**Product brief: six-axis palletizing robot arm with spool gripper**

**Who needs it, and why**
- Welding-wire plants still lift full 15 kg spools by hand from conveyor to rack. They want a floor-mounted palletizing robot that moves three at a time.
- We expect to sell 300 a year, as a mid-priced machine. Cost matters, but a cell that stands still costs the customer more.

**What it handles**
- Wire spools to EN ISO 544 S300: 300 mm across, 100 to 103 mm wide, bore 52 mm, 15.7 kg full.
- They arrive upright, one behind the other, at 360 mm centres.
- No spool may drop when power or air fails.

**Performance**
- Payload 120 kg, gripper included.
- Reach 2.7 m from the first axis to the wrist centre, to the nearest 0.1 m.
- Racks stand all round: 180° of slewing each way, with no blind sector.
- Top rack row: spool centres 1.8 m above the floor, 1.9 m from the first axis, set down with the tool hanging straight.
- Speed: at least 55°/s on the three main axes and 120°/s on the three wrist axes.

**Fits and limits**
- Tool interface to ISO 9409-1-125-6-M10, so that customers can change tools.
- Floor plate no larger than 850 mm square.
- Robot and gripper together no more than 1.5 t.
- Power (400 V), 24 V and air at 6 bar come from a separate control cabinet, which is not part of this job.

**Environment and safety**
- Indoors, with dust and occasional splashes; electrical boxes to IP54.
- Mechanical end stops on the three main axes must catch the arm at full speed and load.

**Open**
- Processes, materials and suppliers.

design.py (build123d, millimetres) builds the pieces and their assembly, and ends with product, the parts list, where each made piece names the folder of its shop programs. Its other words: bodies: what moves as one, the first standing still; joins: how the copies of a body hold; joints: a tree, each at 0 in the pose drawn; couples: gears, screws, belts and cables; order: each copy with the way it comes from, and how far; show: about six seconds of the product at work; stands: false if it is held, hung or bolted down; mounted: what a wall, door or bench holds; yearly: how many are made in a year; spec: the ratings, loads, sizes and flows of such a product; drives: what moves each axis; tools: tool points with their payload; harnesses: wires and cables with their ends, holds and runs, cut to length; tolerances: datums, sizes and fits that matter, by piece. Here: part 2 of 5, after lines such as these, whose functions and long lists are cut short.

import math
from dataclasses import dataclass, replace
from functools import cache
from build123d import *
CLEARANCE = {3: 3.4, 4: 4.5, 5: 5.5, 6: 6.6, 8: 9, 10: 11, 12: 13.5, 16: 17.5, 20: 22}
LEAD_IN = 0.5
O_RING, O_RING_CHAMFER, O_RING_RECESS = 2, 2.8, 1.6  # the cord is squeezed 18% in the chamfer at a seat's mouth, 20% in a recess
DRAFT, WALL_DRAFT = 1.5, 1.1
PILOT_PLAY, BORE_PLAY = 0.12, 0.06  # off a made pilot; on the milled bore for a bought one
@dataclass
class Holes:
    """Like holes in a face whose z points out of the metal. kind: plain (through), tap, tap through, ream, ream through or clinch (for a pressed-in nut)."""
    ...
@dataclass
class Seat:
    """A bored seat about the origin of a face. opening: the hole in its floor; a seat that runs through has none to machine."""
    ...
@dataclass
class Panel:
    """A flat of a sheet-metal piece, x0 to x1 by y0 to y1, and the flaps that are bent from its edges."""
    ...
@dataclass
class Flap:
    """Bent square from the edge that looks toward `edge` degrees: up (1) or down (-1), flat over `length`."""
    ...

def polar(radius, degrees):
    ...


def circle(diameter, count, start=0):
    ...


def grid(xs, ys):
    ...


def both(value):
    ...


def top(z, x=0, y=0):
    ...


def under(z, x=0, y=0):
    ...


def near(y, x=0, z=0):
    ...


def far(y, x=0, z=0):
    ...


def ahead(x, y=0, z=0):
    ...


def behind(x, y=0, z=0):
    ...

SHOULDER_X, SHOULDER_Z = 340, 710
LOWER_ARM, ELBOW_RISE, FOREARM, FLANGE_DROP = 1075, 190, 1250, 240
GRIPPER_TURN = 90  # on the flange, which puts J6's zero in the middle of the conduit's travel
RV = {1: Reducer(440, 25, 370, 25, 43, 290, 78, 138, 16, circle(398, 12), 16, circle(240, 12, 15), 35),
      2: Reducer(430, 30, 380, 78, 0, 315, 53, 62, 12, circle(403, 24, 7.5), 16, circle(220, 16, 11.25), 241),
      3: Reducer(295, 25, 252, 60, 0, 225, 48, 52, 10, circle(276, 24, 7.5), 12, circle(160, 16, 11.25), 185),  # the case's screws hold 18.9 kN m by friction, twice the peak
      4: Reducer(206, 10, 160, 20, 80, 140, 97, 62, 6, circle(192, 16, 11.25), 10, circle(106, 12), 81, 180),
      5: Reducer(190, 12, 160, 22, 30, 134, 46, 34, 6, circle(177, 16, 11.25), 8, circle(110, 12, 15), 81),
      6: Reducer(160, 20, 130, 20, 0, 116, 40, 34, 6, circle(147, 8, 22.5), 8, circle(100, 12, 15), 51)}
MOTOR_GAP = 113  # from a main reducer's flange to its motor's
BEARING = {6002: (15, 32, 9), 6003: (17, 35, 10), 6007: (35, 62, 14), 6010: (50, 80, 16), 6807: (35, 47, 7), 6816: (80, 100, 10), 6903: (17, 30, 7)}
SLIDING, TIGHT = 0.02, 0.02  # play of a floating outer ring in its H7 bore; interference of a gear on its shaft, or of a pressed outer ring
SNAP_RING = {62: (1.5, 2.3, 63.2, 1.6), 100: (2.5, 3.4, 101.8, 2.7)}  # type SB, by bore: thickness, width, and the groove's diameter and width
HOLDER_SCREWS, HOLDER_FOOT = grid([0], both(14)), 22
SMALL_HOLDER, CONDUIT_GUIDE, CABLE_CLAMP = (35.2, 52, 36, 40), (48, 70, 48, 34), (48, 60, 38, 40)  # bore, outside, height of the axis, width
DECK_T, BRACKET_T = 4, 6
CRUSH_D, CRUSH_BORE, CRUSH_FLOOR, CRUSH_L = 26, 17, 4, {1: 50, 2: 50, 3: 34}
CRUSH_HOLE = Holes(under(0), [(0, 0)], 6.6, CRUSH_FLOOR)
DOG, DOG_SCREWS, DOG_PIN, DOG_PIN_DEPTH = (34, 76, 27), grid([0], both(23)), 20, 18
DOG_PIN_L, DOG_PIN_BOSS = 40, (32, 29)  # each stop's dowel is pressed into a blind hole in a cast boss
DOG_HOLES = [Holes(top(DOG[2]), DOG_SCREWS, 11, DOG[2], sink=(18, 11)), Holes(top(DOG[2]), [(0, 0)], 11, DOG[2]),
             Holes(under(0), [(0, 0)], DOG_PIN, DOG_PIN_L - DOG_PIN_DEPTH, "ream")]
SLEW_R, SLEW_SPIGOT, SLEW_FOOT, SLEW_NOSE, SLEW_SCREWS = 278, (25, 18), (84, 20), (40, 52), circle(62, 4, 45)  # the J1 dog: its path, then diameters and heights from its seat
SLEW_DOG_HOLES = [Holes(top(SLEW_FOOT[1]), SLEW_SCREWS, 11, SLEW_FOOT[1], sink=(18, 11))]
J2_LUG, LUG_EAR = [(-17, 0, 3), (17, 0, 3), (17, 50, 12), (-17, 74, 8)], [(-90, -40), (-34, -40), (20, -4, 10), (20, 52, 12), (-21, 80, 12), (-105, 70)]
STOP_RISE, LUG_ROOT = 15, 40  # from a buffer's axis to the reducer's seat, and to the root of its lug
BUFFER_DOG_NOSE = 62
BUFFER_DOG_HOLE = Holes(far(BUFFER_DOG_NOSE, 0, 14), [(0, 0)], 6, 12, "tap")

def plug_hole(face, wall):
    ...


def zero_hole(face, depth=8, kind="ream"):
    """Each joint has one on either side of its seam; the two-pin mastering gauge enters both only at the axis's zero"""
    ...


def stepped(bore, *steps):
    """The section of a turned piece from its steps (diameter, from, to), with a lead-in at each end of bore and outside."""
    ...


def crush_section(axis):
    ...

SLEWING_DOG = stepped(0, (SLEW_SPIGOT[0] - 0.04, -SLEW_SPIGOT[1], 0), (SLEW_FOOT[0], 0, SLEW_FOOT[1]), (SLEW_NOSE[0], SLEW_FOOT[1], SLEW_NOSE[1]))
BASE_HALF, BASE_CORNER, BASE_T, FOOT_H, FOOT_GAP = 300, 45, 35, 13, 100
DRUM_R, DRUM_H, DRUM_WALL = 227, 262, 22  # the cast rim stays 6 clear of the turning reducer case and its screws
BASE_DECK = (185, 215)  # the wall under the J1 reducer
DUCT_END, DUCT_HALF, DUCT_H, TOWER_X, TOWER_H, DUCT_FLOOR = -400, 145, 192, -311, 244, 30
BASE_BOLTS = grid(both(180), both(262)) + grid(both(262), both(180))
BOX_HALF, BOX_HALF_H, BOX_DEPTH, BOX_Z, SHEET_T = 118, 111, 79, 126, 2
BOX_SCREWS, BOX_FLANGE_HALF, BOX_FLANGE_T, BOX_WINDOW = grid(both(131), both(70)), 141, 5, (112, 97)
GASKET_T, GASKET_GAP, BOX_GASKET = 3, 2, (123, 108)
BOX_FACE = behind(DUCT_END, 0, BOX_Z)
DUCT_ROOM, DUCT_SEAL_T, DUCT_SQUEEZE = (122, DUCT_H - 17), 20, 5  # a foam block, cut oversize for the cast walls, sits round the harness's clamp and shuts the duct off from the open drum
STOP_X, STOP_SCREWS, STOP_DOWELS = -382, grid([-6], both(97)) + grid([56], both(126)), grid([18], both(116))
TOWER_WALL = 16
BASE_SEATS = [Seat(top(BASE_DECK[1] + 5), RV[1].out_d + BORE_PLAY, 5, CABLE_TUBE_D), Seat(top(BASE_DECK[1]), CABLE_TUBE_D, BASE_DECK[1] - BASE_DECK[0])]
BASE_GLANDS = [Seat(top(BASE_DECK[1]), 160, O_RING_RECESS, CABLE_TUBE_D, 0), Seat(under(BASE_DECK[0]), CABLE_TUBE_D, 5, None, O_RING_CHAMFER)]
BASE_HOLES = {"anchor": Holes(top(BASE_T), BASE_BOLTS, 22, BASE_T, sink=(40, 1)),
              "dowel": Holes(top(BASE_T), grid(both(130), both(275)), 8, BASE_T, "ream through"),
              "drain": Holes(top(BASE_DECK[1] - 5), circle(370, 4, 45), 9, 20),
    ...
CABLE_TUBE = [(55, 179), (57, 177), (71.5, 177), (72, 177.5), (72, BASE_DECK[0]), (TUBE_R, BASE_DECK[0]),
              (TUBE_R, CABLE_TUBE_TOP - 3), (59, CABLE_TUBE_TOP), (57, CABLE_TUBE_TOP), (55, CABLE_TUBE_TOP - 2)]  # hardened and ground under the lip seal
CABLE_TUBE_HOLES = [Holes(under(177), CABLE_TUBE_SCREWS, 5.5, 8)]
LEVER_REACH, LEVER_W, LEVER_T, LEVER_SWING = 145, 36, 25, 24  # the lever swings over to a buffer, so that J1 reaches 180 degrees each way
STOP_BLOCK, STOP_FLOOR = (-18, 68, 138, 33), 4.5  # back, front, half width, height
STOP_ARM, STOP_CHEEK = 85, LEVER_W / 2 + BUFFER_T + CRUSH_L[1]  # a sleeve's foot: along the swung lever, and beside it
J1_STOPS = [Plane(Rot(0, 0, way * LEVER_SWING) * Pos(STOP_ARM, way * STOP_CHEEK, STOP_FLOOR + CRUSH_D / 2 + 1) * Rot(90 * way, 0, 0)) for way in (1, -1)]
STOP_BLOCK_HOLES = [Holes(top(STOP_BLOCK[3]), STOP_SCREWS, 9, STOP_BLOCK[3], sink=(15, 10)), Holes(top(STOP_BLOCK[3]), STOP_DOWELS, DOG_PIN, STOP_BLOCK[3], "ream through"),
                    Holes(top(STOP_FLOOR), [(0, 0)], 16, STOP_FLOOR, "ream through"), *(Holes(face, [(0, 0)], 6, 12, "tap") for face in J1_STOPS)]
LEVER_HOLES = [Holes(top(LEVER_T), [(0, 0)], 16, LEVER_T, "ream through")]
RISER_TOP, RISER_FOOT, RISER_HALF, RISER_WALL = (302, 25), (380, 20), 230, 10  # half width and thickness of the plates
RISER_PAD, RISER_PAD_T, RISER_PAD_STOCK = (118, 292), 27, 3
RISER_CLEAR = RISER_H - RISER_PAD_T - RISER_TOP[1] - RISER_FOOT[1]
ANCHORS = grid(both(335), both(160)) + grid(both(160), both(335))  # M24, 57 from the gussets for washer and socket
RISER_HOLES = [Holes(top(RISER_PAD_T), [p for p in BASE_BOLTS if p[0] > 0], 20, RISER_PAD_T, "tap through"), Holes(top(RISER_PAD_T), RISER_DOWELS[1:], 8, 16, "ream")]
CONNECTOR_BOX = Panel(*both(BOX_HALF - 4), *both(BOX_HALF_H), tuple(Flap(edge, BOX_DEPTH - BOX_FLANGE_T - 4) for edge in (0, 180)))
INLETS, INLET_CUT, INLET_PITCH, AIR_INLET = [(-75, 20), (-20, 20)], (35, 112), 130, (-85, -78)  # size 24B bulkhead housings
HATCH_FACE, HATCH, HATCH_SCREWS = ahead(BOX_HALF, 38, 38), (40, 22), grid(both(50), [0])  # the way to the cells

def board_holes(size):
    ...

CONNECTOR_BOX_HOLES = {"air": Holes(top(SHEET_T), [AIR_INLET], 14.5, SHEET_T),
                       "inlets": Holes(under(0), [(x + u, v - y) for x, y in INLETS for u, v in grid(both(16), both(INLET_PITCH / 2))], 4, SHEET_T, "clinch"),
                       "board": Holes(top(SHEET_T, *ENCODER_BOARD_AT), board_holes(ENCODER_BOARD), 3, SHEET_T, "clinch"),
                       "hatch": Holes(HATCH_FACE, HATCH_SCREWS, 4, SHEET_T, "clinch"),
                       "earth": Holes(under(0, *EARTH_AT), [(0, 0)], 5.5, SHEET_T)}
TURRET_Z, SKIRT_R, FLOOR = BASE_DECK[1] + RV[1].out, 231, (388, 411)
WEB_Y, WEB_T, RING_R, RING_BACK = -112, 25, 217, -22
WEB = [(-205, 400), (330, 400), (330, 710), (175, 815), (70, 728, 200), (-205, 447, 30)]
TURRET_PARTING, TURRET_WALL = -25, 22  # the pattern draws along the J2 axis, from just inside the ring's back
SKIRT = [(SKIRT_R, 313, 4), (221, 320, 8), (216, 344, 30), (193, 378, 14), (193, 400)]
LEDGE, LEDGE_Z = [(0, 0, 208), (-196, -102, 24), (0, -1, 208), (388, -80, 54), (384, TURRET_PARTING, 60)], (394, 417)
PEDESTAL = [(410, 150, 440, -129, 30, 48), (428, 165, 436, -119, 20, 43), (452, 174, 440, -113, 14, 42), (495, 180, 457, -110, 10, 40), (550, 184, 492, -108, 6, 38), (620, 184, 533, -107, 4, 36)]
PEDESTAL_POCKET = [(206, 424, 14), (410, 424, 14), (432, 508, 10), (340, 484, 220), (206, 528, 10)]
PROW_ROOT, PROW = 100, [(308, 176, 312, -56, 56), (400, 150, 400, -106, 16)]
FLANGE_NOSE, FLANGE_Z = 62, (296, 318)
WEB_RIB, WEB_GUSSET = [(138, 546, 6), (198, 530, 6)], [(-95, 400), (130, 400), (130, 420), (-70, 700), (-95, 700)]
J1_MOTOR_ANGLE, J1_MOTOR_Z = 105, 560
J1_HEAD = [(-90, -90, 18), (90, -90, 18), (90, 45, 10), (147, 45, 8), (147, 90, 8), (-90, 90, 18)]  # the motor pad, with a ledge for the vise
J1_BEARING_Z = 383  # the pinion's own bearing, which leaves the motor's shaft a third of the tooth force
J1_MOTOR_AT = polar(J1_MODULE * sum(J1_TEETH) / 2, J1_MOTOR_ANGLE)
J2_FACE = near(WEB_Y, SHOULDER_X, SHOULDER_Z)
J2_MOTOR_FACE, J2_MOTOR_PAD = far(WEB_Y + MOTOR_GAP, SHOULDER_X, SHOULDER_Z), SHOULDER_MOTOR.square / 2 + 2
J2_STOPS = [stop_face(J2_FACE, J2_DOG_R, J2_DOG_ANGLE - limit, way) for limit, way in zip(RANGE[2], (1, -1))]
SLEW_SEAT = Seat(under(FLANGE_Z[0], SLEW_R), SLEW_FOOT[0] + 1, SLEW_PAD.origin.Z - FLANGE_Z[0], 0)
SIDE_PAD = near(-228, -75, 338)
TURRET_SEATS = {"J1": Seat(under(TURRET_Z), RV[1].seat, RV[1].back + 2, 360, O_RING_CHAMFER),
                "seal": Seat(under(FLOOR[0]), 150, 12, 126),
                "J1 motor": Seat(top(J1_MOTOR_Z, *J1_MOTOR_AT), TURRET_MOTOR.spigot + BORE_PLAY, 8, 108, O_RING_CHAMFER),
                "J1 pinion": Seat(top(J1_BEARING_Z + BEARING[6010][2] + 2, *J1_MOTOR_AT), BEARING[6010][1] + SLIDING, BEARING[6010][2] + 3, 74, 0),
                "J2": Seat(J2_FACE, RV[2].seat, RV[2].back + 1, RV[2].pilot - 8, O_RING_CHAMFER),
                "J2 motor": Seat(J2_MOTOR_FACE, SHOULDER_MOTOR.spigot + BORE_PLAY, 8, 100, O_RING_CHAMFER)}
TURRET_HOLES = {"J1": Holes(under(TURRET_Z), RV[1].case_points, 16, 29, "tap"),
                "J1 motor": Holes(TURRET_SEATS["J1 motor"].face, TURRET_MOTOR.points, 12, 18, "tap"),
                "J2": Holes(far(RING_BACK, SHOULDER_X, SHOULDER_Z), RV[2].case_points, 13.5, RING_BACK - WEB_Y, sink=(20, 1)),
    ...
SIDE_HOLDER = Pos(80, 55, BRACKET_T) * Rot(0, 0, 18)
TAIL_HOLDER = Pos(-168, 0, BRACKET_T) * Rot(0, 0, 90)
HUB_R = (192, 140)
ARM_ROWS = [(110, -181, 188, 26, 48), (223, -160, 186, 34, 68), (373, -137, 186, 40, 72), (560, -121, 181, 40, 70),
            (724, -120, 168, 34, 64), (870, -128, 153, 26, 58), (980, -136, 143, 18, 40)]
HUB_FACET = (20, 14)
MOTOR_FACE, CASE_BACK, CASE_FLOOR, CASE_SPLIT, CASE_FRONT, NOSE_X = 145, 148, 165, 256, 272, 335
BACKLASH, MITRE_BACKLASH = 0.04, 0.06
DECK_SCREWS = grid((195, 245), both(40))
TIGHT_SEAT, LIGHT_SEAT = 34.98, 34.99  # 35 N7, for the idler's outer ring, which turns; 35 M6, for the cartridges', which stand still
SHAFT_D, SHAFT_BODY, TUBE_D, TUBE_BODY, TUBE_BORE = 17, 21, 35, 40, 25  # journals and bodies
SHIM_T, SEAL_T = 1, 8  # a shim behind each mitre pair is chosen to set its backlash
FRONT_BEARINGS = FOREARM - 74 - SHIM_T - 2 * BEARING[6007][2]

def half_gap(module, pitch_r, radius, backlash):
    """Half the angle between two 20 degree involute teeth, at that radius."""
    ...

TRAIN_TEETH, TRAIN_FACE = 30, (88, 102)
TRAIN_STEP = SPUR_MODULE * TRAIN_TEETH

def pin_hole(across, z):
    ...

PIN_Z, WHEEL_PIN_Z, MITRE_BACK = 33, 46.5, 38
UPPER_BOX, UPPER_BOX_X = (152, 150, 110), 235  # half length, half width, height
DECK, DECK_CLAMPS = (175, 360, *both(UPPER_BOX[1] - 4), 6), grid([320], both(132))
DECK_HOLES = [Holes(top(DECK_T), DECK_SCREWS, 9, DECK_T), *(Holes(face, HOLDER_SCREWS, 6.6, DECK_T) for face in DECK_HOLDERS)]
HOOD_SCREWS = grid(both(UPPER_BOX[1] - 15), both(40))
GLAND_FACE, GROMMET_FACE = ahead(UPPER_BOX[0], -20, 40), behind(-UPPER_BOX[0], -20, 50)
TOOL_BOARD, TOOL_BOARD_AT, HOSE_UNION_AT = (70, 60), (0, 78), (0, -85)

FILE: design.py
BOX_TRAY_HOLES = {"deck": Holes(top(SHEET_T, -UPPER_BOX_X), DECK_SCREWS, 9, SHEET_T),
                  "clamp heads": Holes(top(SHEET_T, -UPPER_BOX_X), [(x + v, y) for x, y in DECK_CLAMPS for _, v in HOLDER_SCREWS], 12, SHEET_T),
                  "front": Holes(ahead(UPPER_BOX[0], 0, UPPER_BOX[2] / 2), HOOD_SCREWS, 4.5, SHEET_T),
                  "back": Holes(behind(-UPPER_BOX[0], 0, UPPER_BOX[2] / 2), HOOD_SCREWS, 4.5, SHEET_T),
                  "gland": Holes(GLAND_FACE, [(0, 0)], 44, SHEET_T),
                  "gland screws": Holes(GLAND_FACE, grid(both(35), [0]), 4, SHEET_T, "clinch"),
                  "grommet": Holes(GROMMET_FACE, [(0, 0)], 22, SHEET_T),
                  "board": Holes(top(SHEET_T, *TOOL_BOARD_AT), board_holes(TOOL_BOARD), 3, SHEET_T, "clinch"),
                  "union": Holes(top(SHEET_T, *HOSE_UNION_AT), grid([0], both(15)), 4, SHEET_T, "clinch")}
DECK_HOLES.append(Holes(top(DECK_T, UPPER_BOX_X + HOSE_UNION_AT[0], HOSE_UNION_AT[1]), BOX_TRAY_HOLES["union"].points, 10, DECK_T))  # room for two nuts
BOX_HOOD_HOLES = [Holes(face(way * (UPPER_BOX[0] - SHEET_T), 0, UPPER_BOX[2] / 2), HOOD_SCREWS, 4, SHEET_T, "clinch") for face, way in ((ahead, 1), (behind, -1))]

# ---------------------------------------------------------------- forearm

J4_OUT, FORE_ROOT, FORE_END, FORE_FLANGE_R, FORE_FLANGE_T = NOSE_X + RV[4].out, 474, 950, 90, 16
FORE_BOLTS, FORE_DOWELS = circle(158, 8, 22.5), circle(158, 2)  # at 30 kN each, 140 MPa under their washers, the screws hold 2.8 kN m by friction; a round and a diamond pin back them up
WASHER_T, SEAL_SEAT, HUB_RIM = 2, 62, FORE_FLANGE_R + 1
FORE_RIBS = {0: 625, 90: 560, 180: 545, 270: 560}  # degrees from the top, and where each runs out
FORE_SPIGOT, HUB_FLOOR, SLEEVE_FLANGE, SLEEVE_D = 132, FORE_ROOT - 5, 120, 84
FOREARM_HUB = [(28, J4_OUT), (70, J4_OUT), (70, J4_OUT - 4.5), (70.5, J4_OUT - 5), (HUB_RIM - 1, J4_OUT - 5), (HUB_RIM, J4_OUT - 4), (HUB_RIM, FORE_ROOT - 1),
               (HUB_RIM - 1, FORE_ROOT), (FORE_SPIGOT / 2 + 0.5, FORE_ROOT), (FORE_SPIGOT / 2, FORE_ROOT - 0.5), (FORE_SPIGOT / 2, HUB_FLOOR),
               (SEAL_SEAT / 2 + 0.5, HUB_FLOOR), (SEAL_SEAT / 2, HUB_FLOOR - 1), (SEAL_SEAT / 2, HUB_FLOOR - SEAL_T), (28, HUB_FLOOR - SEAL_T)]
FOREARM_HUB_HOLES = [Holes(top(HUB_FLOOR), RV[4].out_points, 11, HUB_FLOOR - J4_OUT, sink=(18, 12)), Holes(top(FORE_ROOT), FORE_BOLTS, 10, 21, "tap"),
                     Holes(top(FORE_ROOT), FORE_DOWELS, 10, 10, "ream"), RV[4].pin(Plane((0, 0, J4_OUT), (*polar(1, -30), 0), (0, 0, -1))), zero_hole(behind(-HUB_RIM, 0, J4_OUT + 2))]
FOREARM_SKIN = [(FORE_FLANGE_R, FORE_ROOT + FORE_FLANGE_T + 2, 3), (68, FORE_ROOT + 34, 8), (64, 610, 200), (58, 800, 400), (59, 885, 40), (68, FORE_END - 37, 20),
                (FORE_FLANGE_R, FORE_END - FORE_FLANGE_T - 2, 3)]
FOREARM_BORE = [(54, FORE_ROOT - 10), (54, 520), (46, 800), (46, FORE_END + 10)]
SCALLOP_R, SCALLOP_AT, SCALLOP_W = 30, 98.5, 20  # the screw heads' seats behind both flanges
SCALLOP_Z = (FORE_ROOT + FORE_FLANGE_T, FORE_END - FORE_FLANGE_T - SCALLOP_W)
FORE_PAD = Plane(far(70, 0, 850).location * Rot(0, 0, -127) * Rot(0, -15, 0))  # it aims the conduit's ring outward and up
FOREARM_SEAT = Seat(top(FORE_END), SLEEVE_FLANGE, 6, 92)
FOREARM_HOLES = {"root": Holes(under(FORE_ROOT), FORE_BOLTS, 11, FORE_FLANGE_T), "end": Holes(top(FORE_END), FORE_BOLTS, 11, FORE_FLANGE_T),
                 "pad": Holes(FORE_PAD, grid(both(10), [0]), 6, 12, "tap"),
                 "root dowels": Holes(under(FORE_ROOT), FORE_DOWELS, 10, 11, "ream"), "end dowels": Holes(top(FORE_END), FORE_DOWELS, 10, 11, "ream")}
STRAP_HOLDER = Pos(0, -88, BRACKET_T)

# ---------------------------------------------------------------- wrist

WRIST_BACK, NOSE_R, NOSE_HALF, NECK = FORE_END - FOREARM, 68, 54, (104, 112)
CARTRIDGE_SPIGOT, CARTRIDGE_SCREWS, SLEEVE_SCREWS, J5_SPIGOT = 56, circle(68, 4, 45), circle(102, 4, 45), 88
WRIST_SEATS = {"flange": Seat(behind(WRIST_BACK), SLEEVE_FLANGE, 7, SLEEVE_D), "sleeve": Seat(behind(WRIST_BACK + 7), SLEEVE_D, 33),
               "J5": Seat(far(NOSE_HALF), J5_SPIGOT, 8), "cartridge": Seat(near(-NOSE_HALF), CARTRIDGE_SPIGOT, 11)}
WRIST_HOLES = {"forearm": Holes(behind(WRIST_BACK), FORE_BOLTS, 10, 21, "tap"), "sleeve": Holes(behind(WRIST_BACK + 7), SLEEVE_SCREWS, 5, 12, "tap"),
               "J5": Holes(far(NOSE_HALF), RV[5].out_points, 8, 17, "tap"), "cartridge": Holes(near(-NOSE_HALF), CARTRIDGE_SCREWS, 5, 11, "tap through"),
               "grease": plug_hole(near(-NECK[0] / 2, -105), 8), "drain": plug_hole(ahead(NOSE_R, -20), 23),
               "dowels": Holes(behind(WRIST_BACK), FORE_DOWELS, 10, 10, "ream"), "pin": RV[5].pin(far(NOSE_HALF)), "zero": zero_hole(top(NOSE_R, 0, 20))}
SLEEVE_ENDS, SLEEVE_SEAT, SLEEVE_RING = (FORE_END - 5, FOREARM - 69), 61.98, FRONT_BEARINGS + 2 * BEARING[6007][2]  # 62 N7
INPUT_SLEEVE = [(28, SLEEVE_ENDS[0] + SEAL_T), (SLEEVE_SEAT / 2, SLEEVE_ENDS[0] + SEAL_T),
                *stepped(SLEEVE_SEAT, (SLEEVE_FLANGE - PILOT_PLAY, SLEEVE_ENDS[0], FORE_END + 7), (SLEEVE_D - 0.03, FORE_END + 7, SLEEVE_ENDS[1])),
                (SLEEVE_SEAT / 2, FRONT_BEARINGS), (28, FRONT_BEARINGS)]
INPUT_SLEEVE_HOLES = [Holes(under(SLEEVE_ENDS[0]), SLEEVE_SCREWS, 5.5, 12, sink=(10, 6))]
CHEEK_IN, CHEEK_OUT, DRUM_OUT, WRIST_DRUM_R = 57, 86, 88, 97
CARTRIDGE_SEATS = (44, CHEEK_OUT - BEARING[6003][2])
CARTRIDGE_STEPS = [(CARTRIDGE_SPIGOT - SLIDING, CARTRIDGE_SEATS[0], NOSE_HALF), (BEARING[6816][0], NOSE_HALF, CHEEK_OUT)]
CARTRIDGE = [(15.5, NOSE_HALF), (LIGHT_SEAT / 2, NOSE_HALF), *stepped(LIGHT_SEAT, *CARTRIDGE_STEPS), (LIGHT_SEAT / 2, CARTRIDGE_SEATS[1]), (15.5, CARTRIDGE_SEATS[1])]
CARTRIDGE_HOLES = [Holes(top(CHEEK_OUT), CARTRIDGE_SCREWS, 5.5, CHEEK_OUT - NOSE_HALF, sink=(9.5, 6))]
CROSS_JOURNALS = [(SHAFT_D, 21, MITRE_BACK), (SHAFT_D, CARTRIDGE_SEATS[0] - SHIM_T, 105)]
CROSS_SHAFT = stepped(0, CROSS_JOURNALS[0], (22, MITRE_BACK, CARTRIDGE_SEATS[0] - SHIM_T), CROSS_JOURNALS[1])
CROSS_SHAFT_HOLES = [pin_hole(SHAFT_D, PIN_Z)]
CROSS_KEY = sum(TRAIN_FACE) / 2
CLIP_GROOVE = (16.2, 1.1)  # DIN 471, 17 x 1
IDLER_JOURNAL = 16.99  # 17 h7: the inner ring stands still, and slides on between collar and circlip
IDLER_PIN = stepped(0, (12.04, CHEEK_OUT - 18, CHEEK_OUT), (22, CHEEK_OUT, 90), (IDLER_JOURNAL, 90, 107.5))  # the gear cover keeps it in
IDLER_CLIP = 100
LOWER_SHAFT_Z, J6_Z, BARREL_R = -2 * TRAIN_STEP, -185, 82
CARTRIDGE_BOSS = (96, 8)  # its diameter, and its reach past the floor of the cartridge's 82 pocket: 7 of wall all round
GEAR_COVER = [(-68, -172, 20), (68, -172, 20), (68, 70, 28), (-68, 70, 28)]
GEAR_ROOM = [(-53, -163, 35), (53, -163, 35), (53, 55, 35), (-53, 55, 35)]
GEAR_COVER_H, GEAR_ROOM_H, GEAR_COVER_EDGE = 28, 22, 2
COVER_SCREWS = grid(both(60), (-150, -55, 40))
HAND_PAD = Plane(top(116, 0, -86).location * Rot(20, 0, 0))
HAND_EAR, HAND_EAR_HALF = [(-84, 60), (-65, 60), (-75, 126), (-99, 118), (-84, 84, 20)], 20  # on the gear cheek, for the conduit's holder
HAND_HOLDER = Pos(8, -34, BRACKET_T) * Rot(0, 0, 95)
CHEEK_BEARING, CHEEK_SEAL = 69, 95  # its outer ring lies between a shoulder and a snap ring
CHEEK_RING = CHEEK_BEARING + BEARING[6816][2]
HAND_SEATS = {"bearing": Seat(near(-CHEEK_OUT), BEARING[6816][1], CHEEK_OUT - CHEEK_BEARING, 88), "seal": Seat(near(-CHEEK_BEARING), CHEEK_SEAL, SEAL_T + 1, 88),
              "cartridge": Seat(near(-CHEEK_OUT, 0, LOWER_SHAFT_Z), 82, CHEEK_OUT - NOSE_HALF, CARTRIDGE_SPIGOT),
              "spigot": Seat(near(-NOSE_HALF, 0, LOWER_SHAFT_Z), CARTRIDGE_SPIGOT, 12), "J5": Seat(far(DRUM_OUT), RV[5].seat, DRUM_OUT - CHEEK_IN, None, O_RING_CHAMFER),
              "J6": Seat(under(J6_Z), RV[6].seat, RV[6].back + 1, 60, O_RING_CHAMFER)}
HAND_HOLES = {"cover": Holes(near(-CHEEK_OUT), COVER_SCREWS, 5, 10, "tap"), "idler": Holes(near(-CHEEK_OUT, 0, -TRAIN_STEP), [(0, 0)], 12, 19, "ream"),
              "cartridge": Holes(HAND_SEATS["spigot"].face, CARTRIDGE_SCREWS, 5, 11, "tap"), "J5": Holes(far(DRUM_OUT), RV[5].case_points, 6, 14, "tap"),
              "J6": Holes(under(J6_Z), RV[6].case_points, 6, 12, "tap"), "pad": Holes(HAND_PAD, grid(both(10), [0]), 6, 12, "tap"),
              "grease": plug_hole(ahead(BARREL_R, 0, -152), 22), "drain": plug_hole(behind(-BARREL_R, 0, -152), 22),
              "J5 zero": zero_hole(ahead(WRIST_DRUM_R, 70)), "J6 zero": zero_hole(behind(-BARREL_R, 0, J6_Z + 8))}
GEAR_COVER_HOLES = [Holes(top(GEAR_COVER_H), COVER_SCREWS, 5.5, GEAR_COVER_H, sink=(9.5, 6)),
                    replace(plug_hole(top(GEAR_COVER_H), GEAR_COVER_H - GEAR_ROOM_H), points=[(12, 40), (22, -150)])]
DRUM_SEAT = Seat(under(0), RV[5].seat, 24, 0, O_RING_CHAMFER)
DRUM_COVER = [(0, DRUM_SEAT.depth), (DRUM_SEAT.d / 2, DRUM_SEAT.depth), (DRUM_SEAT.d / 2, O_RING_CHAMFER), (DRUM_SEAT.d / 2 + O_RING_CHAMFER, 0),
              (95.5, 0), (96, 0.5), (96, 16), (93, 20), (83, 28), (0, 28)]
DRUM_COVER_HOLES = [Holes(top(28), RV[5].case_points, 6.6, 28, sink=(11, 17))]
FLANGE_T = 18
TOOL_BOLTS, TOOL_DOWEL, TOOL_BORE = circle(125, 6, 30), [polar(62.5, 0)], (80, 8)  # ISO 9409-1-125-6-M10, with its 80 H7 centring bore
TOOL_FLANGE = [(0, TOOL_BORE[1]), (TOOL_BORE[0] / 2, TOOL_BORE[1]), *stepped(TOOL_BORE[0], (160, 0, FLANGE_T))[:-2],
               (RV[6].out_d / 2 + LEAD_IN, FLANGE_T), (RV[6].out_d / 2, FLANGE_T - LEAD_IN), (RV[6].out_d / 2, 15), (0, 15)]
TOOL_FLANGE_HOLES = [Holes(under(0), RV[6].out_points, 9, 15, sink=(14, 8.5)), Holes(under(0), TOOL_BOLTS, 10, FLANGE_T, "tap through"),
                     Holes(under(0), TOOL_DOWEL, 10, 10, "ream"), RV[6].pin(under(0), 15, "ream through"), zero_hole(behind(-80, 0, FLANGE_T / 2))]

# ---------------------------------------------------------------- gripper

STATION_PITCH, DRIVE_OFFSET = 360, 92
STATIONS = [(-STATION_PITCH, 0), (0, 0), (STATION_PITCH, 180)]  # place, and which way round its air gripper stands
COLUMN_HALF, HEAD_T, FRAME_T, SPINE_HALF, SPINE_Z = 100, 20, 12, 300, -116
HEAD_HALF, HEAD_SPIGOT = COLUMN_HALF - FRAME_T, (TOOL_BORE[0] - 0.04, 4)  # the spigot suits ISO 9409-1-125-6-M10
PLATE_HALF, PLATE_Z, PLATE_T = (403, 150), -157, 15
PLATE_UNDER = PLATE_Z - PLATE_T
HEAD_SCREWS, FRAME_FEET = grid((-70, -35, 35, 70), [-HEAD_T / 2]), (-190, -35, 35, 190)
BRACE_ENDS, BRACE_W, BRACE_T = ((85, -55), (288, -128)), 26, 6
BRACE_L = math.dist(*BRACE_ENDS)
RAIL_L, RAIL_H, RAIL_SCREWS, CARRIAGE_Y, CARRIAGE_SCREWS = 200, 28, (-90, -30, 30, 90), 36, grid(both(13), both(13))  # size 15 profile rail
RAIL_STOP = (22, 16, 10)  # a block against each end of a rail keeps its carriages on
RAIL_STOP_HOLES = [Holes(top(RAIL_STOP[2]), [(0, 0)], CLEARANCE[4], RAIL_STOP[2])]
SPOOL, SPOOL_Z = (300, 103, 52), -470  # EN ISO 544 S300: diameter, width, bore
FINGER_Y, FINGER_T, LINK_T, JAW_STROKE = SPOOL[1] / 2, 12, 6, 32.5  # open, the pegs' tips stand 126 apart, 11.5 clear of each side of a spool
JAW_OVERTRAVEL = 2.5  # empty, the fingers shut to 98, so they squeeze the narrowest spool (100) too
FINGER_TOP, PEG_D = -203, 36
PEG_Z = SPOOL_Z + (SPOOL[2] - PEG_D) / 2
FINGER_SCREWS, LINK_SCREWS = grid(both(20), [-216]), grid((DRIVE_OFFSET - 25, DRIVE_OFFSET + 25), [-258])
FINGER_BLOCK = (60, 34, 30)
BLOCK_Z = PLATE_UNDER - RAIL_H
FINGER_BLOCK_HOLES = [Holes(top(BLOCK_Z, 0, -CARRIAGE_Y + 2), CARRIAGE_SCREWS, 4.5, FINGER_BLOCK[2]), Holes(near(-FINGER_Y), FINGER_SCREWS, 6, 14, "tap")]
PEG = [(0, 0), (17.5, 0), (PEG_D / 2, 0.5), (PEG_D / 2, 15), (14, 21), (0, 21)]
PEG_HOLES = [Holes(under(0), [(0, 0)], 8, 10, "tap")]
AIR_GRIPPER, AIR_GRIPPER_SCREWS = (76, 88, 52), grid([0], both(30))
VALVES_AT, VALVE_SCREWS, VALVE_PITCH = (0, -126), grid(both(68), [0]), 24
IO_BOX_AT, IO_BOX_SCREWS = (265, -126), grid(both(42), [0])
SENSOR_X = (-STATION_PITCH - 24, -24, STATION_PITCH + 24)
SENSOR_BRACKET = Panel(*both(15), 10, 36, (Flap(270, 44),))
SENSOR_FOOT, SENSOR_SCREWS = grid(both(8), [26]), grid([0], (16, 40))
SENSOR_BRACKET_HOLES = [Holes(top(SHEET_T), SENSOR_FOOT, 4.5, SHEET_T), Holes(near(6), SENSOR_SCREWS, 3, SHEET_T, "clinch")]
HEAD_FACE = Plane(Rot(0, 0, -GRIPPER_TURN))
HEAD_HOLES = [Holes(HEAD_FACE, TOOL_BOLTS, 11, HEAD_T), Holes(HEAD_FACE, TOOL_DOWEL, 10, 11, "ream"),
              Holes(near(-HEAD_HALF), HEAD_SCREWS, 8, 16, "tap"), Holes(far(HEAD_HALF), [(x, -z) for x, z in HEAD_SCREWS], 8, 16, "tap")]
FRAME_HOLES = {"feet": Holes(near(PLATE_Z), grid(FRAME_FEET, [FRAME_T / 2]), 6, 17, "tap"),
               "top": Holes(far(0), grid(both(14), [-FRAME_T / 2]), 6, 14, "tap"),
               "head": Holes(top(FRAME_T), HEAD_SCREWS, 9, FRAME_T),
               "braces": Holes(under(0), [(s * x, -z) for x, z in BRACE_ENDS for s in (-1, 1)], 6, FRAME_T, "tap through")}
PLATE_WINDOWS = [(-135, 130, 130), (180, 80, 130)]  # middle, length, width
PLATE_HOLES = {"frames": Holes(under(0), grid(FRAME_FEET, both(COLUMN_HALF - FRAME_T / 2)), 6.6, PLATE_T),
               "rails": Holes(under(0), grid([x for x, _ in STATIONS], RAIL_SCREWS), 4, PLATE_T, "tap through"),
               "rail stops": Holes(under(0), grid([x for x, _ in STATIONS], both((RAIL_L + RAIL_STOP[1]) / 2)), 4, PLATE_T, "tap through"),
               "grippers": Holes(under(0), [(x + polar(DRIVE_OFFSET, turn)[0], v) for x, turn in STATIONS for _, v in AIR_GRIPPER_SCREWS], 6.6, PLATE_T),
               "valves": Holes(top(PLATE_T, *VALVES_AT), VALVE_SCREWS, 4, PLATE_T, "tap through"),
               "box": Holes(top(PLATE_T, *IO_BOX_AT), IO_BOX_SCREWS, 4, PLATE_T, "tap through"),
               "sensors": Holes(top(PLATE_T), [(x + u, v) for x in SENSOR_X for u, v in SENSOR_FOOT], 4, PLATE_T, "tap through"),
               **{f"tie {k + 1}": Holes(top(PLATE_T, x, -62), [(0, 0)], 5, PLATE_T, "tap through") for k, x in enumerate((-250, 95))},
               "beams": Holes(top(PLATE_T), grid(SENSOR_X, [0]), 10, PLATE_T)}
MAST_FACE, MAST_H, MAST_HOLDER_Y, MAST_TURN = near(-150), 100, -212, 22  # the holder is set low enough to pass under the wrist
MAST = Panel(*both(24), 2 * BRACKET_T, MAST_H - 2 * BRACKET_T, (Flap(90, 78), Flap(270, 60, -1)))
MAST_HOLES = [Holes(Plane(far(MAST_H, 0, MAST_FACE.origin.Y - MAST_HOLDER_Y).location * Rot(0, 0, MAST_TURN)), HOLDER_SCREWS, 6.6, BRACKET_T),
              Holes(near(0, 0, MAST_FACE.origin.Y + COLUMN_HALF - FRAME_T / 2), grid(both(14), [0]), 6.6, BRACKET_T)]


# ================================================================ features

CUT = Mode.SUBTRACT


def outline(points):
    """A sketch through corners (x, y) or (x, y, radius)."""
    sketch = Face(Wire.make_polygon([p[:2] for p in points]))
    for radius in sorted({p[2] for p in points if len(p) > 2}):
        corners = sketch.vertices()
        sketch = sketch.fillet_2d(radius, [min(corners, key=lambda v: math.dist((v.X, v.Y), p[:2])) for p in points if p[2:] == (radius,)])
    return sketch


def oblong(x0, x1, y0, y1, radius=0):
    return outline([(x, y, radius) if radius else (x, y) for x, y in ((x0, y0), (x1, y0), (x1, y1), (x0, y1))])


def rounds(d, points=((0, 0),)):
    with BuildSketch() as sketch:
        with Locations(*points):
            Circle(d / 2)
    return sketch.sketch


def hexagon(across):
    with BuildSketch() as sketch:
        RegularPolygon(across / 2, 6, major_radius=False)
    return sketch.sketch


def belt(wheels):
    """The outline that a taut belt takes round circles (x, y, radius), given anticlockwise."""
    pairs = list(zip(wheels, wheels[1:] + wheels[:1]))
    normals = [math.degrees(math.atan2(b[1] - a[1], b[0] - a[0]) - math.acos((a[2] - b[2]) / math.dist(a[:2], b[:2]))) for a, b in pairs]
    on = lambda wheel, angle: Vector(*wheel[:2]) + Vector(*polar(wheel[2], angle))
    with BuildSketch() as sketch:
        with BuildLine():
            for (a, b), here, onward in zip(pairs, normals, normals[1:] + normals[:1]):
                Line(on(a, here), on(b, here))
                ThreePointArc(on(b, here), on(b, here + (onward - here) % 360 / 2), on(b, onward))
        make_face()
    return sketch.sketch


def pad(sketch, z0, z1, face=Plane.XY, mode=Mode.ADD, taper=0, edge=(0, 0)):
    """Extrudes a sketch from z0 to z1 above a face. edge: the radii of the edges at z0 and at z1."""
    if not any(edge) and not taper:
        extrude(face.offset(z0) * sketch, z1 - z0, dir=face.z_dir, mode=mode)
        return
    with BuildPart() as block:
        extrude(Plane.XY.offset(z0) * sketch, z1 - z0, dir=(0, 0, 1), taper=taper)
        for z, radius in zip((z0, z1), edge):
            if radius:
                fillet(block.edges().filter_by_position(Axis.Z, z - 0.01, z + 0.01), radius)
    add(block.part.moved(face.location), mode=mode)


def turned(section, face=Plane.XY, mode=Mode.ADD):
    """Revolves a section of (radius, z) about a face's z."""
    revolve(face.location * (Plane.XZ * outline(section)), Axis(face.origin, face.z_dir), mode=mode)


def drill(patterns):
    tools = []
    for holes in patterns:
        d, depth = holes.drill
        steps = [holes.sink] if holes.sink else []
        steps += [(holes.d, holes.finished), (d, depth)] if "tap" in holes.kind else [(max(d, holes.d), depth)]
        side = [(size / 2, -z) for (size, end), start in zip(steps, [-1] + [s[1] for s in steps]) for z in (start, end)]
        tool = Solid.revolve(Plane.XZ * outline([(0, 1), *side, (0, -depth - 0.3 * d)]), 360, Axis.Z)
        tools += [tool.moved(place) for place in holes.places()]
    if tools:
        add(tools, mode=CUT)


def bore(seats, stock=0):
    """Bored seats with their lead-ins; with stock, as they are cast."""
    for seat in seats:
        r, c, floor = seat.d / 2 - stock, 0 if stock else seat.chamfer, -seat.depth + (-0.5 - stock if seat.opening is None else stock)
        mouth = [(r, -c), (r + c, 0), (r + c, 0.5)] if c else [(r, stock + 0.5)]
        turned([(0, floor), (r, floor), *mouth, (0, stock + 0.5)], seat.face, CUT)


def panels(panel, t, frame=Location()):
    """Each flat of a sheet-metal piece, with its frame."""
    yield frame, panel
    for flap in panel.flaps:
        root, child = flap.root(panel)
        yield from panels(child, t, frame * root * flap.turn(t)[1])


def fold(sheet, t):
    for frame, panel in panels(sheet, t):
        pad(oblong(panel.x0, panel.x1, panel.y0, panel.y1), 0, t, Plane(frame))
        for flap in panel.flaps:
            root, child = flap.root(panel)
            hinge = Axis((0, 0, flap.turn(t)[0]), (0, -flap.way, 0)).located(frame * root)
            revolve(frame * root * (Plane.YZ * oblong(child.y0, child.y1, 0, t)), hinge, 90)


def keyseat(key, shaft_d, z):
    with BuildSketch() as slot:
        SlotOverall(key[1], key[0], rotation=90)
    pad(slot.sketch, -key[2], 1, ahead(shaft_d / 2, 0, z), CUT)


def keyway(width, reach, z0, z1):
    pad(oblong(0, reach, *both(width / 2)), z0, z1, mode=CUT)


def clip_groove(z):
    turned([(CLIP_GROOVE[0] / 2, z), (SHAFT_D, z), (SHAFT_D, z + CLIP_GROOVE[1]), (CLIP_GROOVE[0] / 2, z + CLIP_GROOVE[1])], mode=CUT)


def ring_groove(bore_d, z, face=Plane.XY):
    _, _, d, width = SNAP_RING[bore_d]
    pad(rounds(d), z, z + width, face, CUT)


@cache
def involute(module, teeth, past=0):
    """The outline of a 20 degree spur gear, with a gap at +x; its flanks may run past the tips."""
    r, step = module * teeth / 2, 360 / teeth
    root = r - 1.25 * module
    gap = lambda q: half_gap(module, r, q, BACKLASH)
    foot = root + 0.4 * module
    flank = [(root, gap(foot) - math.degrees(0.35 * module / root)), (root + 0.12 * module, gap(foot) - math.degrees(0.11 * module / root)),
             *((q, gap(q)) for q in (foot, r, r + module + past))]
    rising, falling = [polar(q, a) for q, a in flank], [polar(q, step - a) for q, a in flank]
    with BuildLine() as tooth:
        for side in (rising, falling):
            ThreePointArc(*side[:3])
            ThreePointArc(*side[2:])
        Line(rising[-1], falling[-1])
        Line(falling[0], polar(root, step + flank[0][1]))
    return Face(Wire([edge.rotate(Axis.Z, k * step) for k in range(teeth) for edge in tooth.edges()]))


def drafted(sketch, parting, below, above, mode=Mode.ADD, edge=(0, 0)):
    """Extrudes a sketch both ways from a parting plane, with draft. edge: the radii of the edges below and above."""
    pad(sketch, 0, above, parting, mode, DRAFT, (0, edge[1]))
    pad(sketch.rotate(Axis.X, 180), 0, below, Plane(parting.location * Rot(180, 0, 0)), mode, DRAFT, (0, edge[0]))


def lens(u0, ridge, u1, v0, v1):
    """The section of a wall that crosses the parting at `ridge`, where it reaches from v0 to v1, and thins toward both ends."""
    a, b = (abs(u - ridge) * math.tan(math.radians(WALL_DRAFT)) for u in (u0, u1))
    return outline([(u0, v0 + a), (ridge, v0), (u1, v0 + b), (u1, v1 - b), (ridge, v1), (u0, v1 - a)])


def lug_plan(face, points):
    """The plane through a buffer's axis that looks toward the lower arm, and a lug's outline on it."""
    way = 1 if face.y_dir.Y < 0 else -1
    return Plane(face.origin, face.x_dir, (0, -1, 0)), outline([(p[0], way * p[1], *p[2:]) for p in points[::way]])


def stop_lug(plan, sketch, root):
    foot = Face(sketch.outer_wire().offset_2d(root * math.tan(math.radians(DRAFT))))
    pad(foot, -root, CRUSH_D / 2, plan, taper=DRAFT, edge=(0, 2))


def blend(builder, radius):
    """Fillets the corners that the last feature made with the body."""
    fillet(builder.edges(Select.NEW), radius)


# ================================================================ riser and base

def make_riser_top():
    with BuildPart() as plate:
        pad(oblong(*both(RISER_TOP[0]), *both(RISER_TOP[0]), 30), 0, RISER_TOP[1])
        pad(oblong(*both(100), *both(200), 30), 0, RISER_TOP[1], mode=CUT)
        pad(rounds(26, BASE_BOLTS), 0, RISER_TOP[1], mode=CUT)  # room for the tap and the bolts' tips
    return plate.part


def make_riser_pad():
    with BuildPart() as plate:
        pad(oblong(*RISER_PAD, *both(RISER_PAD[1]), 20), 0, RISER_PAD_T)
        drill(RISER_HOLES)
    return plate.part


def make_riser_foot():
    with BuildPart() as plate:
        pad(oblong(*both(RISER_FOOT[0]), *both(RISER_FOOT[0]), 30), 0, RISER_FOOT[1])
        pad(rounds(400), 0, RISER_FOOT[1], mode=CUT)
        pad(rounds(26, ANCHORS), 0, RISER_FOOT[1], mode=CUT)
    return plate.part


def make_riser_wall():
    with BuildPart() as wall:
        pad(oblong(-RISER_HALF, RISER_HALF - RISER_WALL, 0, RISER_CLEAR), 0, RISER_WALL)
    return wall.part


def make_riser_gusset():
    with BuildPart() as gusset:
        pad(outline([(0, 12), (12, 0), (110, 0), (110, 15), (50, RISER_CLEAR), (12, RISER_CLEAR), (0, RISER_CLEAR - 12)]), 0, RISER_WALL)
    return gusset.part

def base_outside(stock=0):
    half, cut = BASE_HALF, BASE_HALF - BASE_CORNER
    flank = [(cut, -half, 15), (half, -cut, 15), (half, cut, 15), (cut, half, 15)]
    with BuildPart() as base:
        pad(outline(flank + [(-x, -y, r) for x, y, r in flank]), FOOT_H, BASE_T, taper=DRAFT, edge=(0, 3))
        for way in (1, -1):
            pad(outline([(way * p[0], way * p[1], *p[2:]) for p in [(FOOT_GAP, -half), *flank, (FOOT_GAP, half)]]), 0, FOOT_H + stock, under(FOOT_H), taper=DRAFT)
        turned([(0, FOOT_H), (DRUM_R + 20, FOOT_H), (DRUM_R + 20, BASE_T - 1), (DRUM_R + 4, BASE_T + 1, 10), (DRUM_R - 1.5, DRUM_H, 3), (DRUM_R - 9.5, DRUM_H, 3),
                (DRUM_R - 11.5, BASE_DECK[1] - 5, 8), (165, BASE_DECK[1] - 5, 5), (160, BASE_DECK[1] + 5), (0, BASE_DECK[1] + 5)])
        pad(oblong(DUCT_END - 30, -140, *both(DUCT_HALF)), FOOT_H, DUCT_H, taper=DRAFT, edge=(0, 8))
        pad(oblong(DUCT_END - 30, TOWER_X + 6, *both(DUCT_HALF + 2), 12), FOOT_H, TOWER_H, taper=DRAFT, edge=(0, 5))
        pad(oblong(DUCT_END - 40, DUCT_END - stock, *both(200)), 0, DRUM_H, mode=CUT)
        turned([(0, -20), (17, -20), (14, 48, 8), (0, 48)], top(BASE_T, 22, -DRUM_R - 4))  # drain boss
    return base.part


def base_room(stock=0):
    r = DRUM_R - DRUM_WALL
    with BuildPart() as room:
        turned([(0, -stock - 1), (r, -stock - 1), (r, BASE_DECK[0] + 5, 12), (146, BASE_DECK[0] + 5), (140 - 1.2 * stock, BASE_DECK[0] - stock), (0, BASE_DECK[0] - stock)])
        pad(oblong(*both(15), 130, DRUM_R), BASE_DECK[0] + 1, BASE_DECK[1], mode=CUT, edge=(3, 0))  # a rib round the grease gallery
        pad(oblong(*both(DUCT_ROOM[0]), DUCT_FLOOR, DUCT_ROOM[1], 12), DUCT_END + 22, -100, ahead(0))
        pad(oblong(*both(DUCT_ROOM[0]), DUCT_FLOOR, TOWER_H - TOWER_WALL, 12), DUCT_END + 32, TOWER_X - 12, ahead(0))
        pad(oblong(*both(110), DUCT_FLOOR, TOWER_H - 24, 12), DUCT_END - stock - 1, DUCT_END + 33, ahead(0))
        pad(rounds(DOG_PIN_BOSS[0], STOP_DOWELS), -DOG_PIN_BOSS[1], 0, BASE_HOLES["stop pins"].face, CUT)
    return room.part


def box_gasket_outline():
    return oblong(*both(BOX_GASKET[0]), *both(BOX_GASKET[1]), 16)


def make_base():
    with BuildPart() as base:
        add(base_outside())
        add(base_room(), mode=CUT)
        bore(BASE_SEATS + BASE_GLANDS)
        pad(box_gasket_outline(), -GASKET_GAP, 0, BOX_FACE, CUT)
        drill(BASE_HOLES.values())
    return base.part


def make_cable_tube():
    with BuildPart() as tube:
        turned(CABLE_TUBE)
        drill(CABLE_TUBE_HOLES)
    return tube.part


def inlet_windows():
    with BuildSketch() as windows:
        with Locations(*INLETS):
            RectangleRounded(*INLET_CUT, 2)
    return windows.sketch


def make_connector_box():
    with BuildPart() as box:
        fold(CONNECTOR_BOX, SHEET_T)
        pad(inlet_windows(), 0, SHEET_T, mode=CUT)
        pad(oblong(*both(HATCH[0]), *both(HATCH[1]), 5), -SHEET_T, 0, HATCH_FACE, CUT)
        drill(CONNECTOR_BOX_HOLES.values())
    return box.part


def channel_wall(half, height):
    """A plate that shuts a bent channel of that outside half width and height."""
    x = half - SHEET_T
    with BuildPart() as wall:
        pad(outline([(-x, SHEET_T, SHEET_T), (x, SHEET_T, SHEET_T), (x, height), (-x, height)]), 0, SHEET_T)
    return wall.part


def make_connector_box_end():
    return channel_wall(BOX_HALF, BOX_DEPTH - BOX_FLANGE_T)


def box_window():
    return oblong(*both(BOX_WINDOW[0]), *both(BOX_WINDOW[1]), 8)


def make_connector_box_flange():
    with BuildPart() as flange:
        pad(oblong(*both(BOX_FLANGE_HALF), *both(BOX_HALF_H), 5), 0, BOX_FLANGE_T)
        pad(box_window(), 0, BOX_FLANGE_T, mode=CUT)
        pad(rounds(CLEARANCE[6], BOX_SCREWS), 0, BOX_FLANGE_T, mode=CUT)
    return flange.part


def make_connector_box_gasket():
    with BuildPart() as gasket:
        pad(box_gasket_outline(), 0, GASKET_T)
        pad(box_window(), 0, GASKET_T, mode=CUT)
    return gasket.part


def make_duct_seal():
    _, outer, height, _ = CABLE_CLAMP
    with BuildPart() as seal:
        pad(oblong(*both(DUCT_ROOM[0] + DUCT_SQUEEZE), DUCT_FLOOR - DUCT_SQUEEZE, DUCT_ROOM[1] + DUCT_SQUEEZE, 12 + DUCT_SQUEEZE), 0, DUCT_SEAL_T)
        pad(rounds(outer - DUCT_SQUEEZE, [(0, DUCT_FLOOR + height)]), 0, DUCT_SEAL_T, mode=CUT)
        pad(oblong(*both(HOLDER_FOOT - DUCT_SQUEEZE / 2), 0, DUCT_FLOOR + height), 0, DUCT_SEAL_T, mode=CUT)
    return seal.part


def hatch_outline():
    return oblong(*both(HATCH[0] + 18), *both(HATCH[1] + 7), 5)


def make_battery_hatch():
    with BuildPart() as hatch:
        pad(hatch_outline(), 0, SHEET_T)
        pad(rounds(CLEARANCE[4], HATCH_SCREWS), 0, SHEET_T, mode=CUT)
    return hatch.part


def make_hatch_gasket():
    with BuildPart() as gasket:
        pad(hatch_outline(), 0, GASKET_T)
        pad(oblong(*both(HATCH[0]), *both(HATCH[1]), 5), 0, GASKET_T, mode=CUT)
        pad(rounds(CLEARANCE[4], HATCH_SCREWS), 0, GASKET_T, mode=CUT)
    return gasket.part


def make_stop_block():
    back, front, half, height = STOP_BLOCK
    with BuildPart() as block:
        pad(oblong(back, front, *both(half)), 0, height)
        pad(outline([tuple(face.origin + reach * face.x_dir)[:2] for face, way in zip(J1_STOPS, (1, -1)) for reach in both(way * STOP_ARM)]), STOP_FLOOR, height, mode=CUT)
        drill(STOP_BLOCK_HOLES)
    return block.part


def make_stop_lever():
    with BuildPart() as lever:
        pad(belt([(0, 0, LEVER_W / 2), (LEVER_REACH - LEVER_W / 2, 0, LEVER_W / 2)]), 0, LEVER_T)
        drill(LEVER_HOLES)
    return lever.part


def make_stop_dog():
    with BuildPart() as dog:
        pad(oblong(*both(DOG[0] / 2), *both(DOG[1] / 2)), 0, DOG[2])
        drill(DOG_HOLES)
    return dog.part


def make_buffer_dog():
    with BuildPart() as dog:
        pad(oblong(*both(DOG[0] / 2), -DOG[1] / 2, BUFFER_DOG_NOSE), 0, DOG[2])
        drill([*DOG_HOLES, BUFFER_DOG_HOLE])
    return dog.part


def make_slewing_dog():
    with BuildPart() as dog:
        turned(SLEWING_DOG)
        drill(SLEW_DOG_HOLES)
    return dog.part


def crush_sleeve(axis):
    with BuildPart() as sleeve:
        turned(crush_section(axis))
        drill([CRUSH_HOLE])
    return sleeve.part


def make_crush_sleeve():
    return crush_sleeve(2)


def make_short_crush_sleeve():
    return crush_sleeve(3)


# ================================================================ turret

def pedestal_section(z, back, front, near_y, far_y, radius):
    bulge = far_y - TURRET_PARTING
    return Pos(0, 0, z) * belt([(back + radius, near_y + radius, radius), (front - radius - 2, near_y + radius, radius), (front - bulge, TURRET_PARTING, bulge), (back + bulge, TURRET_PARTING, bulge)])


def prow_section(z, root, front, near_y, far_y):
    return Pos(0, 0, z) * outline([(PROW_ROOT, -root), (front, near_y, 10), (front, far_y, 10), (PROW_ROOT, root)])


def prow_pocket():
    """The room between the two ribs."""
    with BuildPart() as pocket:
        loft([Pos(0, 0, z) * outline([(PROW_ROOT, TURRET_WALL - root), (front - 10, near_y + TURRET_WALL, 30), (front + 40, near_y + TURRET_WALL), (front + 40, far_y - TURRET_WALL),
                                      (front - 10, far_y - TURRET_WALL, 30), (PROW_ROOT, root - TURRET_WALL)]) for z, root, front, near_y, far_y in PROW])
        turned([(218, FLANGE_Z[1] + 14, 6), (500, FLANGE_Z[1] + 8), (500, LEDGE_Z[0] - 2), (196, LEDGE_Z[0] - 2, 6)], mode=Mode.INTERSECT)
    return pocket.part


def turret_ledge():
    with BuildPart() as ledge:
        pad(belt(LEDGE), *LEDGE_Z)
        pad(lens(-SKIRT_R, TURRET_PARTING, SKIRT_R, *LEDGE_Z), -SKIRT_R, SHOULDER_X + RING_R, ahead(0), Mode.INTERSECT)
        fillet(ledge.edges().filter_by(lambda edge: edge.bounding_box().size.Y > 1), 4)
    return ledge.part


def turret_pedestal():
    ring = RING_BACK - WEB_Y
    with BuildPart() as pedestal:
        loft([pedestal_section(*row) for row in PEDESTAL])
        turned([(0, 2 - ring), (RING_R + 18, 2 - ring, 4), (RING_R + 30, -ring - 55), (0, -ring - 55)], J2_FACE, CUT)  # room for the reducer's screws
    return pedestal.part


def turret_outside(stock=0):
    ring, motor = RING_BACK - WEB_Y, top(0, *J1_MOTOR_AT)
    with BuildPart() as turret:
        turned([(0, TURRET_Z - stock), (SKIRT_R, TURRET_Z - stock), *SKIRT, (0, SKIRT[-1][1])])
        pad(belt([(0, 0, SKIRT_R - 3), (SLEW_R, 0, FLANGE_NOSE)]), *FLANGE_Z, edge=(0, 4))
        loft([prow_section(*row) for row in PROW])
        add(turret_ledge())
        blend(turret, 5)
        drafted(outline(WEB), near(WEB_Y + WEB_T / 2), WEB_T / 2, WEB_T / 2 - 1, edge=(6, 6))
        add(turret_pedestal())
        turned([(0, stock), (RING_R, stock), (RING_R + 2, 3 - ring), (RING_R, -ring), (188, -ring, 3), (178, -MOTOR_GAP + 3, 10), (0, -MOTOR_GAP + 3)], J2_FACE)
        pad(oblong(*both(J2_MOTOR_PAD), *both(J2_MOTOR_PAD), 28), -10, stock, J2_MOTOR_FACE, taper=DRAFT)
        plan, ear = lug_plan(J2_STOPS[0], LUG_EAR)
        drafted(ear, plan.offset(-STOP_RISE - 18), 34, 12, edge=(5, 5))
        for face in J2_STOPS:
            stop_lug(*lug_plan(face, J2_LUG), LUG_ROOT)
            blend(turret, 4)
        pad(belt(WEB_RIB), -5, 16, near(WEB_Y), taper=3, edge=(0, 3))
        blend(turret, 4)
        pad(oblong(*both(25), *both(17), 6), -40, 0, SIDE_PAD, taper=DRAFT)
        pad(oblong(-SKIRT_R, 130, WEB_Y + WEB_T + 8, SKIRT_R), FLOOR[1], LEDGE_Z[1] + 1, mode=CUT)
        pad(outline(WEB_GUSSET), 120, 142, ahead(0), edge=(5, 5))
        turned([(0, 322), (62, 322, 10), (66, 480, 40), (86, 530), (0, 530)], motor)
        pad(outline(J1_HEAD), J1_MOTOR_Z - 36, J1_MOTOR_Z + stock, motor, edge=(5, 0))
    return turret.part


def turret_casting(stock=0):
    motor, back = top(0, *J1_MOTOR_AT), RV[2].back
    with BuildPart() as j1_room:
        turned([(0, TURRET_Z - 9), (180, TURRET_Z - 9), (180, 348, 20), (160, FLOOR[0], 10), (63, FLOOR[0]), (63, FLOOR[1] + 9), (0, FLOOR[1] + 9)])
        pad(rounds(112), J1_BEARING_Z - 8, FLOOR[1], motor, CUT, edge=(4, 0))
        turned([(0, 324), (37, 324, 4), (37, J1_BEARING_Z + 11), (46, J1_BEARING_Z + 29), (47, 470), (54, 490), (54, J1_MOTOR_Z + 9), (0, J1_MOTOR_Z + 9)], motor)
    with BuildPart() as turret:
        add(turret_outside(stock))
        add([j1_room.part, prow_pocket()], mode=CUT)
        pad(outline(PEDESTAL_POCKET), -150, -WEB_T, near(WEB_Y), CUT, taper=DRAFT, edge=(0, 5))
        turned([(0, -30), (RV[2].pilot / 2 - 4, -30), (RV[2].pilot / 2 - 4, -back - 1), (RV[2].pilot / 2 - 14, -back - 6), (50, -back - 6), (50, -MOTOR_GAP - 9), (0, -MOTOR_GAP - 9)], J2_FACE, CUT)
        bore(TURRET_SEATS.values(), stock)
    return turret.part


def make_turret():
    with BuildPart() as turret:
        add(turret_casting())
        bore([SLEW_SEAT])
        drill(TURRET_HOLES.values())
    return turret.part


def holder_strap(foot_pitch, holder):
    """A flat bracket from two screws about its origin to a conduit holder."""
    seats = [tuple((holder * Pos(*p)).position)[:2] for p in HOLDER_SCREWS]
    with BuildPart() as strap:
        pad(belt([(0, 0, foot_pitch + 8), (holder.position.X, holder.position.Y, 27)]), 0, BRACKET_T)
        pad(rounds(6.6, grid(both(foot_pitch), [0]) + seats), 0, BRACKET_T, mode=CUT)
    return strap.part


def make_tail_bracket():
    return holder_strap(16, TAIL_HOLDER)


def make_side_bracket():
    return holder_strap(12, SIDE_HOLDER)


def make_conduit_strap():
    return holder_strap(10, STRAP_HOLDER)


def make_hand_strap():
    return holder_strap(10, HAND_HOLDER)


# ================================================================ lower arm

def arm_section(y, share, inset):
    """The arm's outline at y: a hub at each end, and the curved back and front between them."""
    low, high = (r - share * facet - inset for r, facet in zip(HUB_R, HUB_FACET))
    back = [(x + share * facet + inset, z) for z, x, _, facet, _ in ARM_ROWS]
    front = [(x - share * facet - inset, z) for z, _, x, _, facet in ARM_ROWS]
    stations = [0, *(row[0] for row in ARM_ROWS), LOWER_ARM]
    curve = lambda points: Edge.make_spline([Vector(p) for p in points], [Vector(0, 1, 0)] * 2, parameters=stations, scale=False)
    edges = [Edge.make_three_point_arc((-low, 0), (0, -low), (low, 0)), curve([(low, 0), *front, (high, LOWER_ARM)]),
             Edge.make_three_point_arc((high, LOWER_ARM), (0, LOWER_ARM + high), (-high, LOWER_ARM)), curve([(-low, 0), *back, (-high, LOWER_ARM)])]
    return near(y) * Face(Wire(edges))
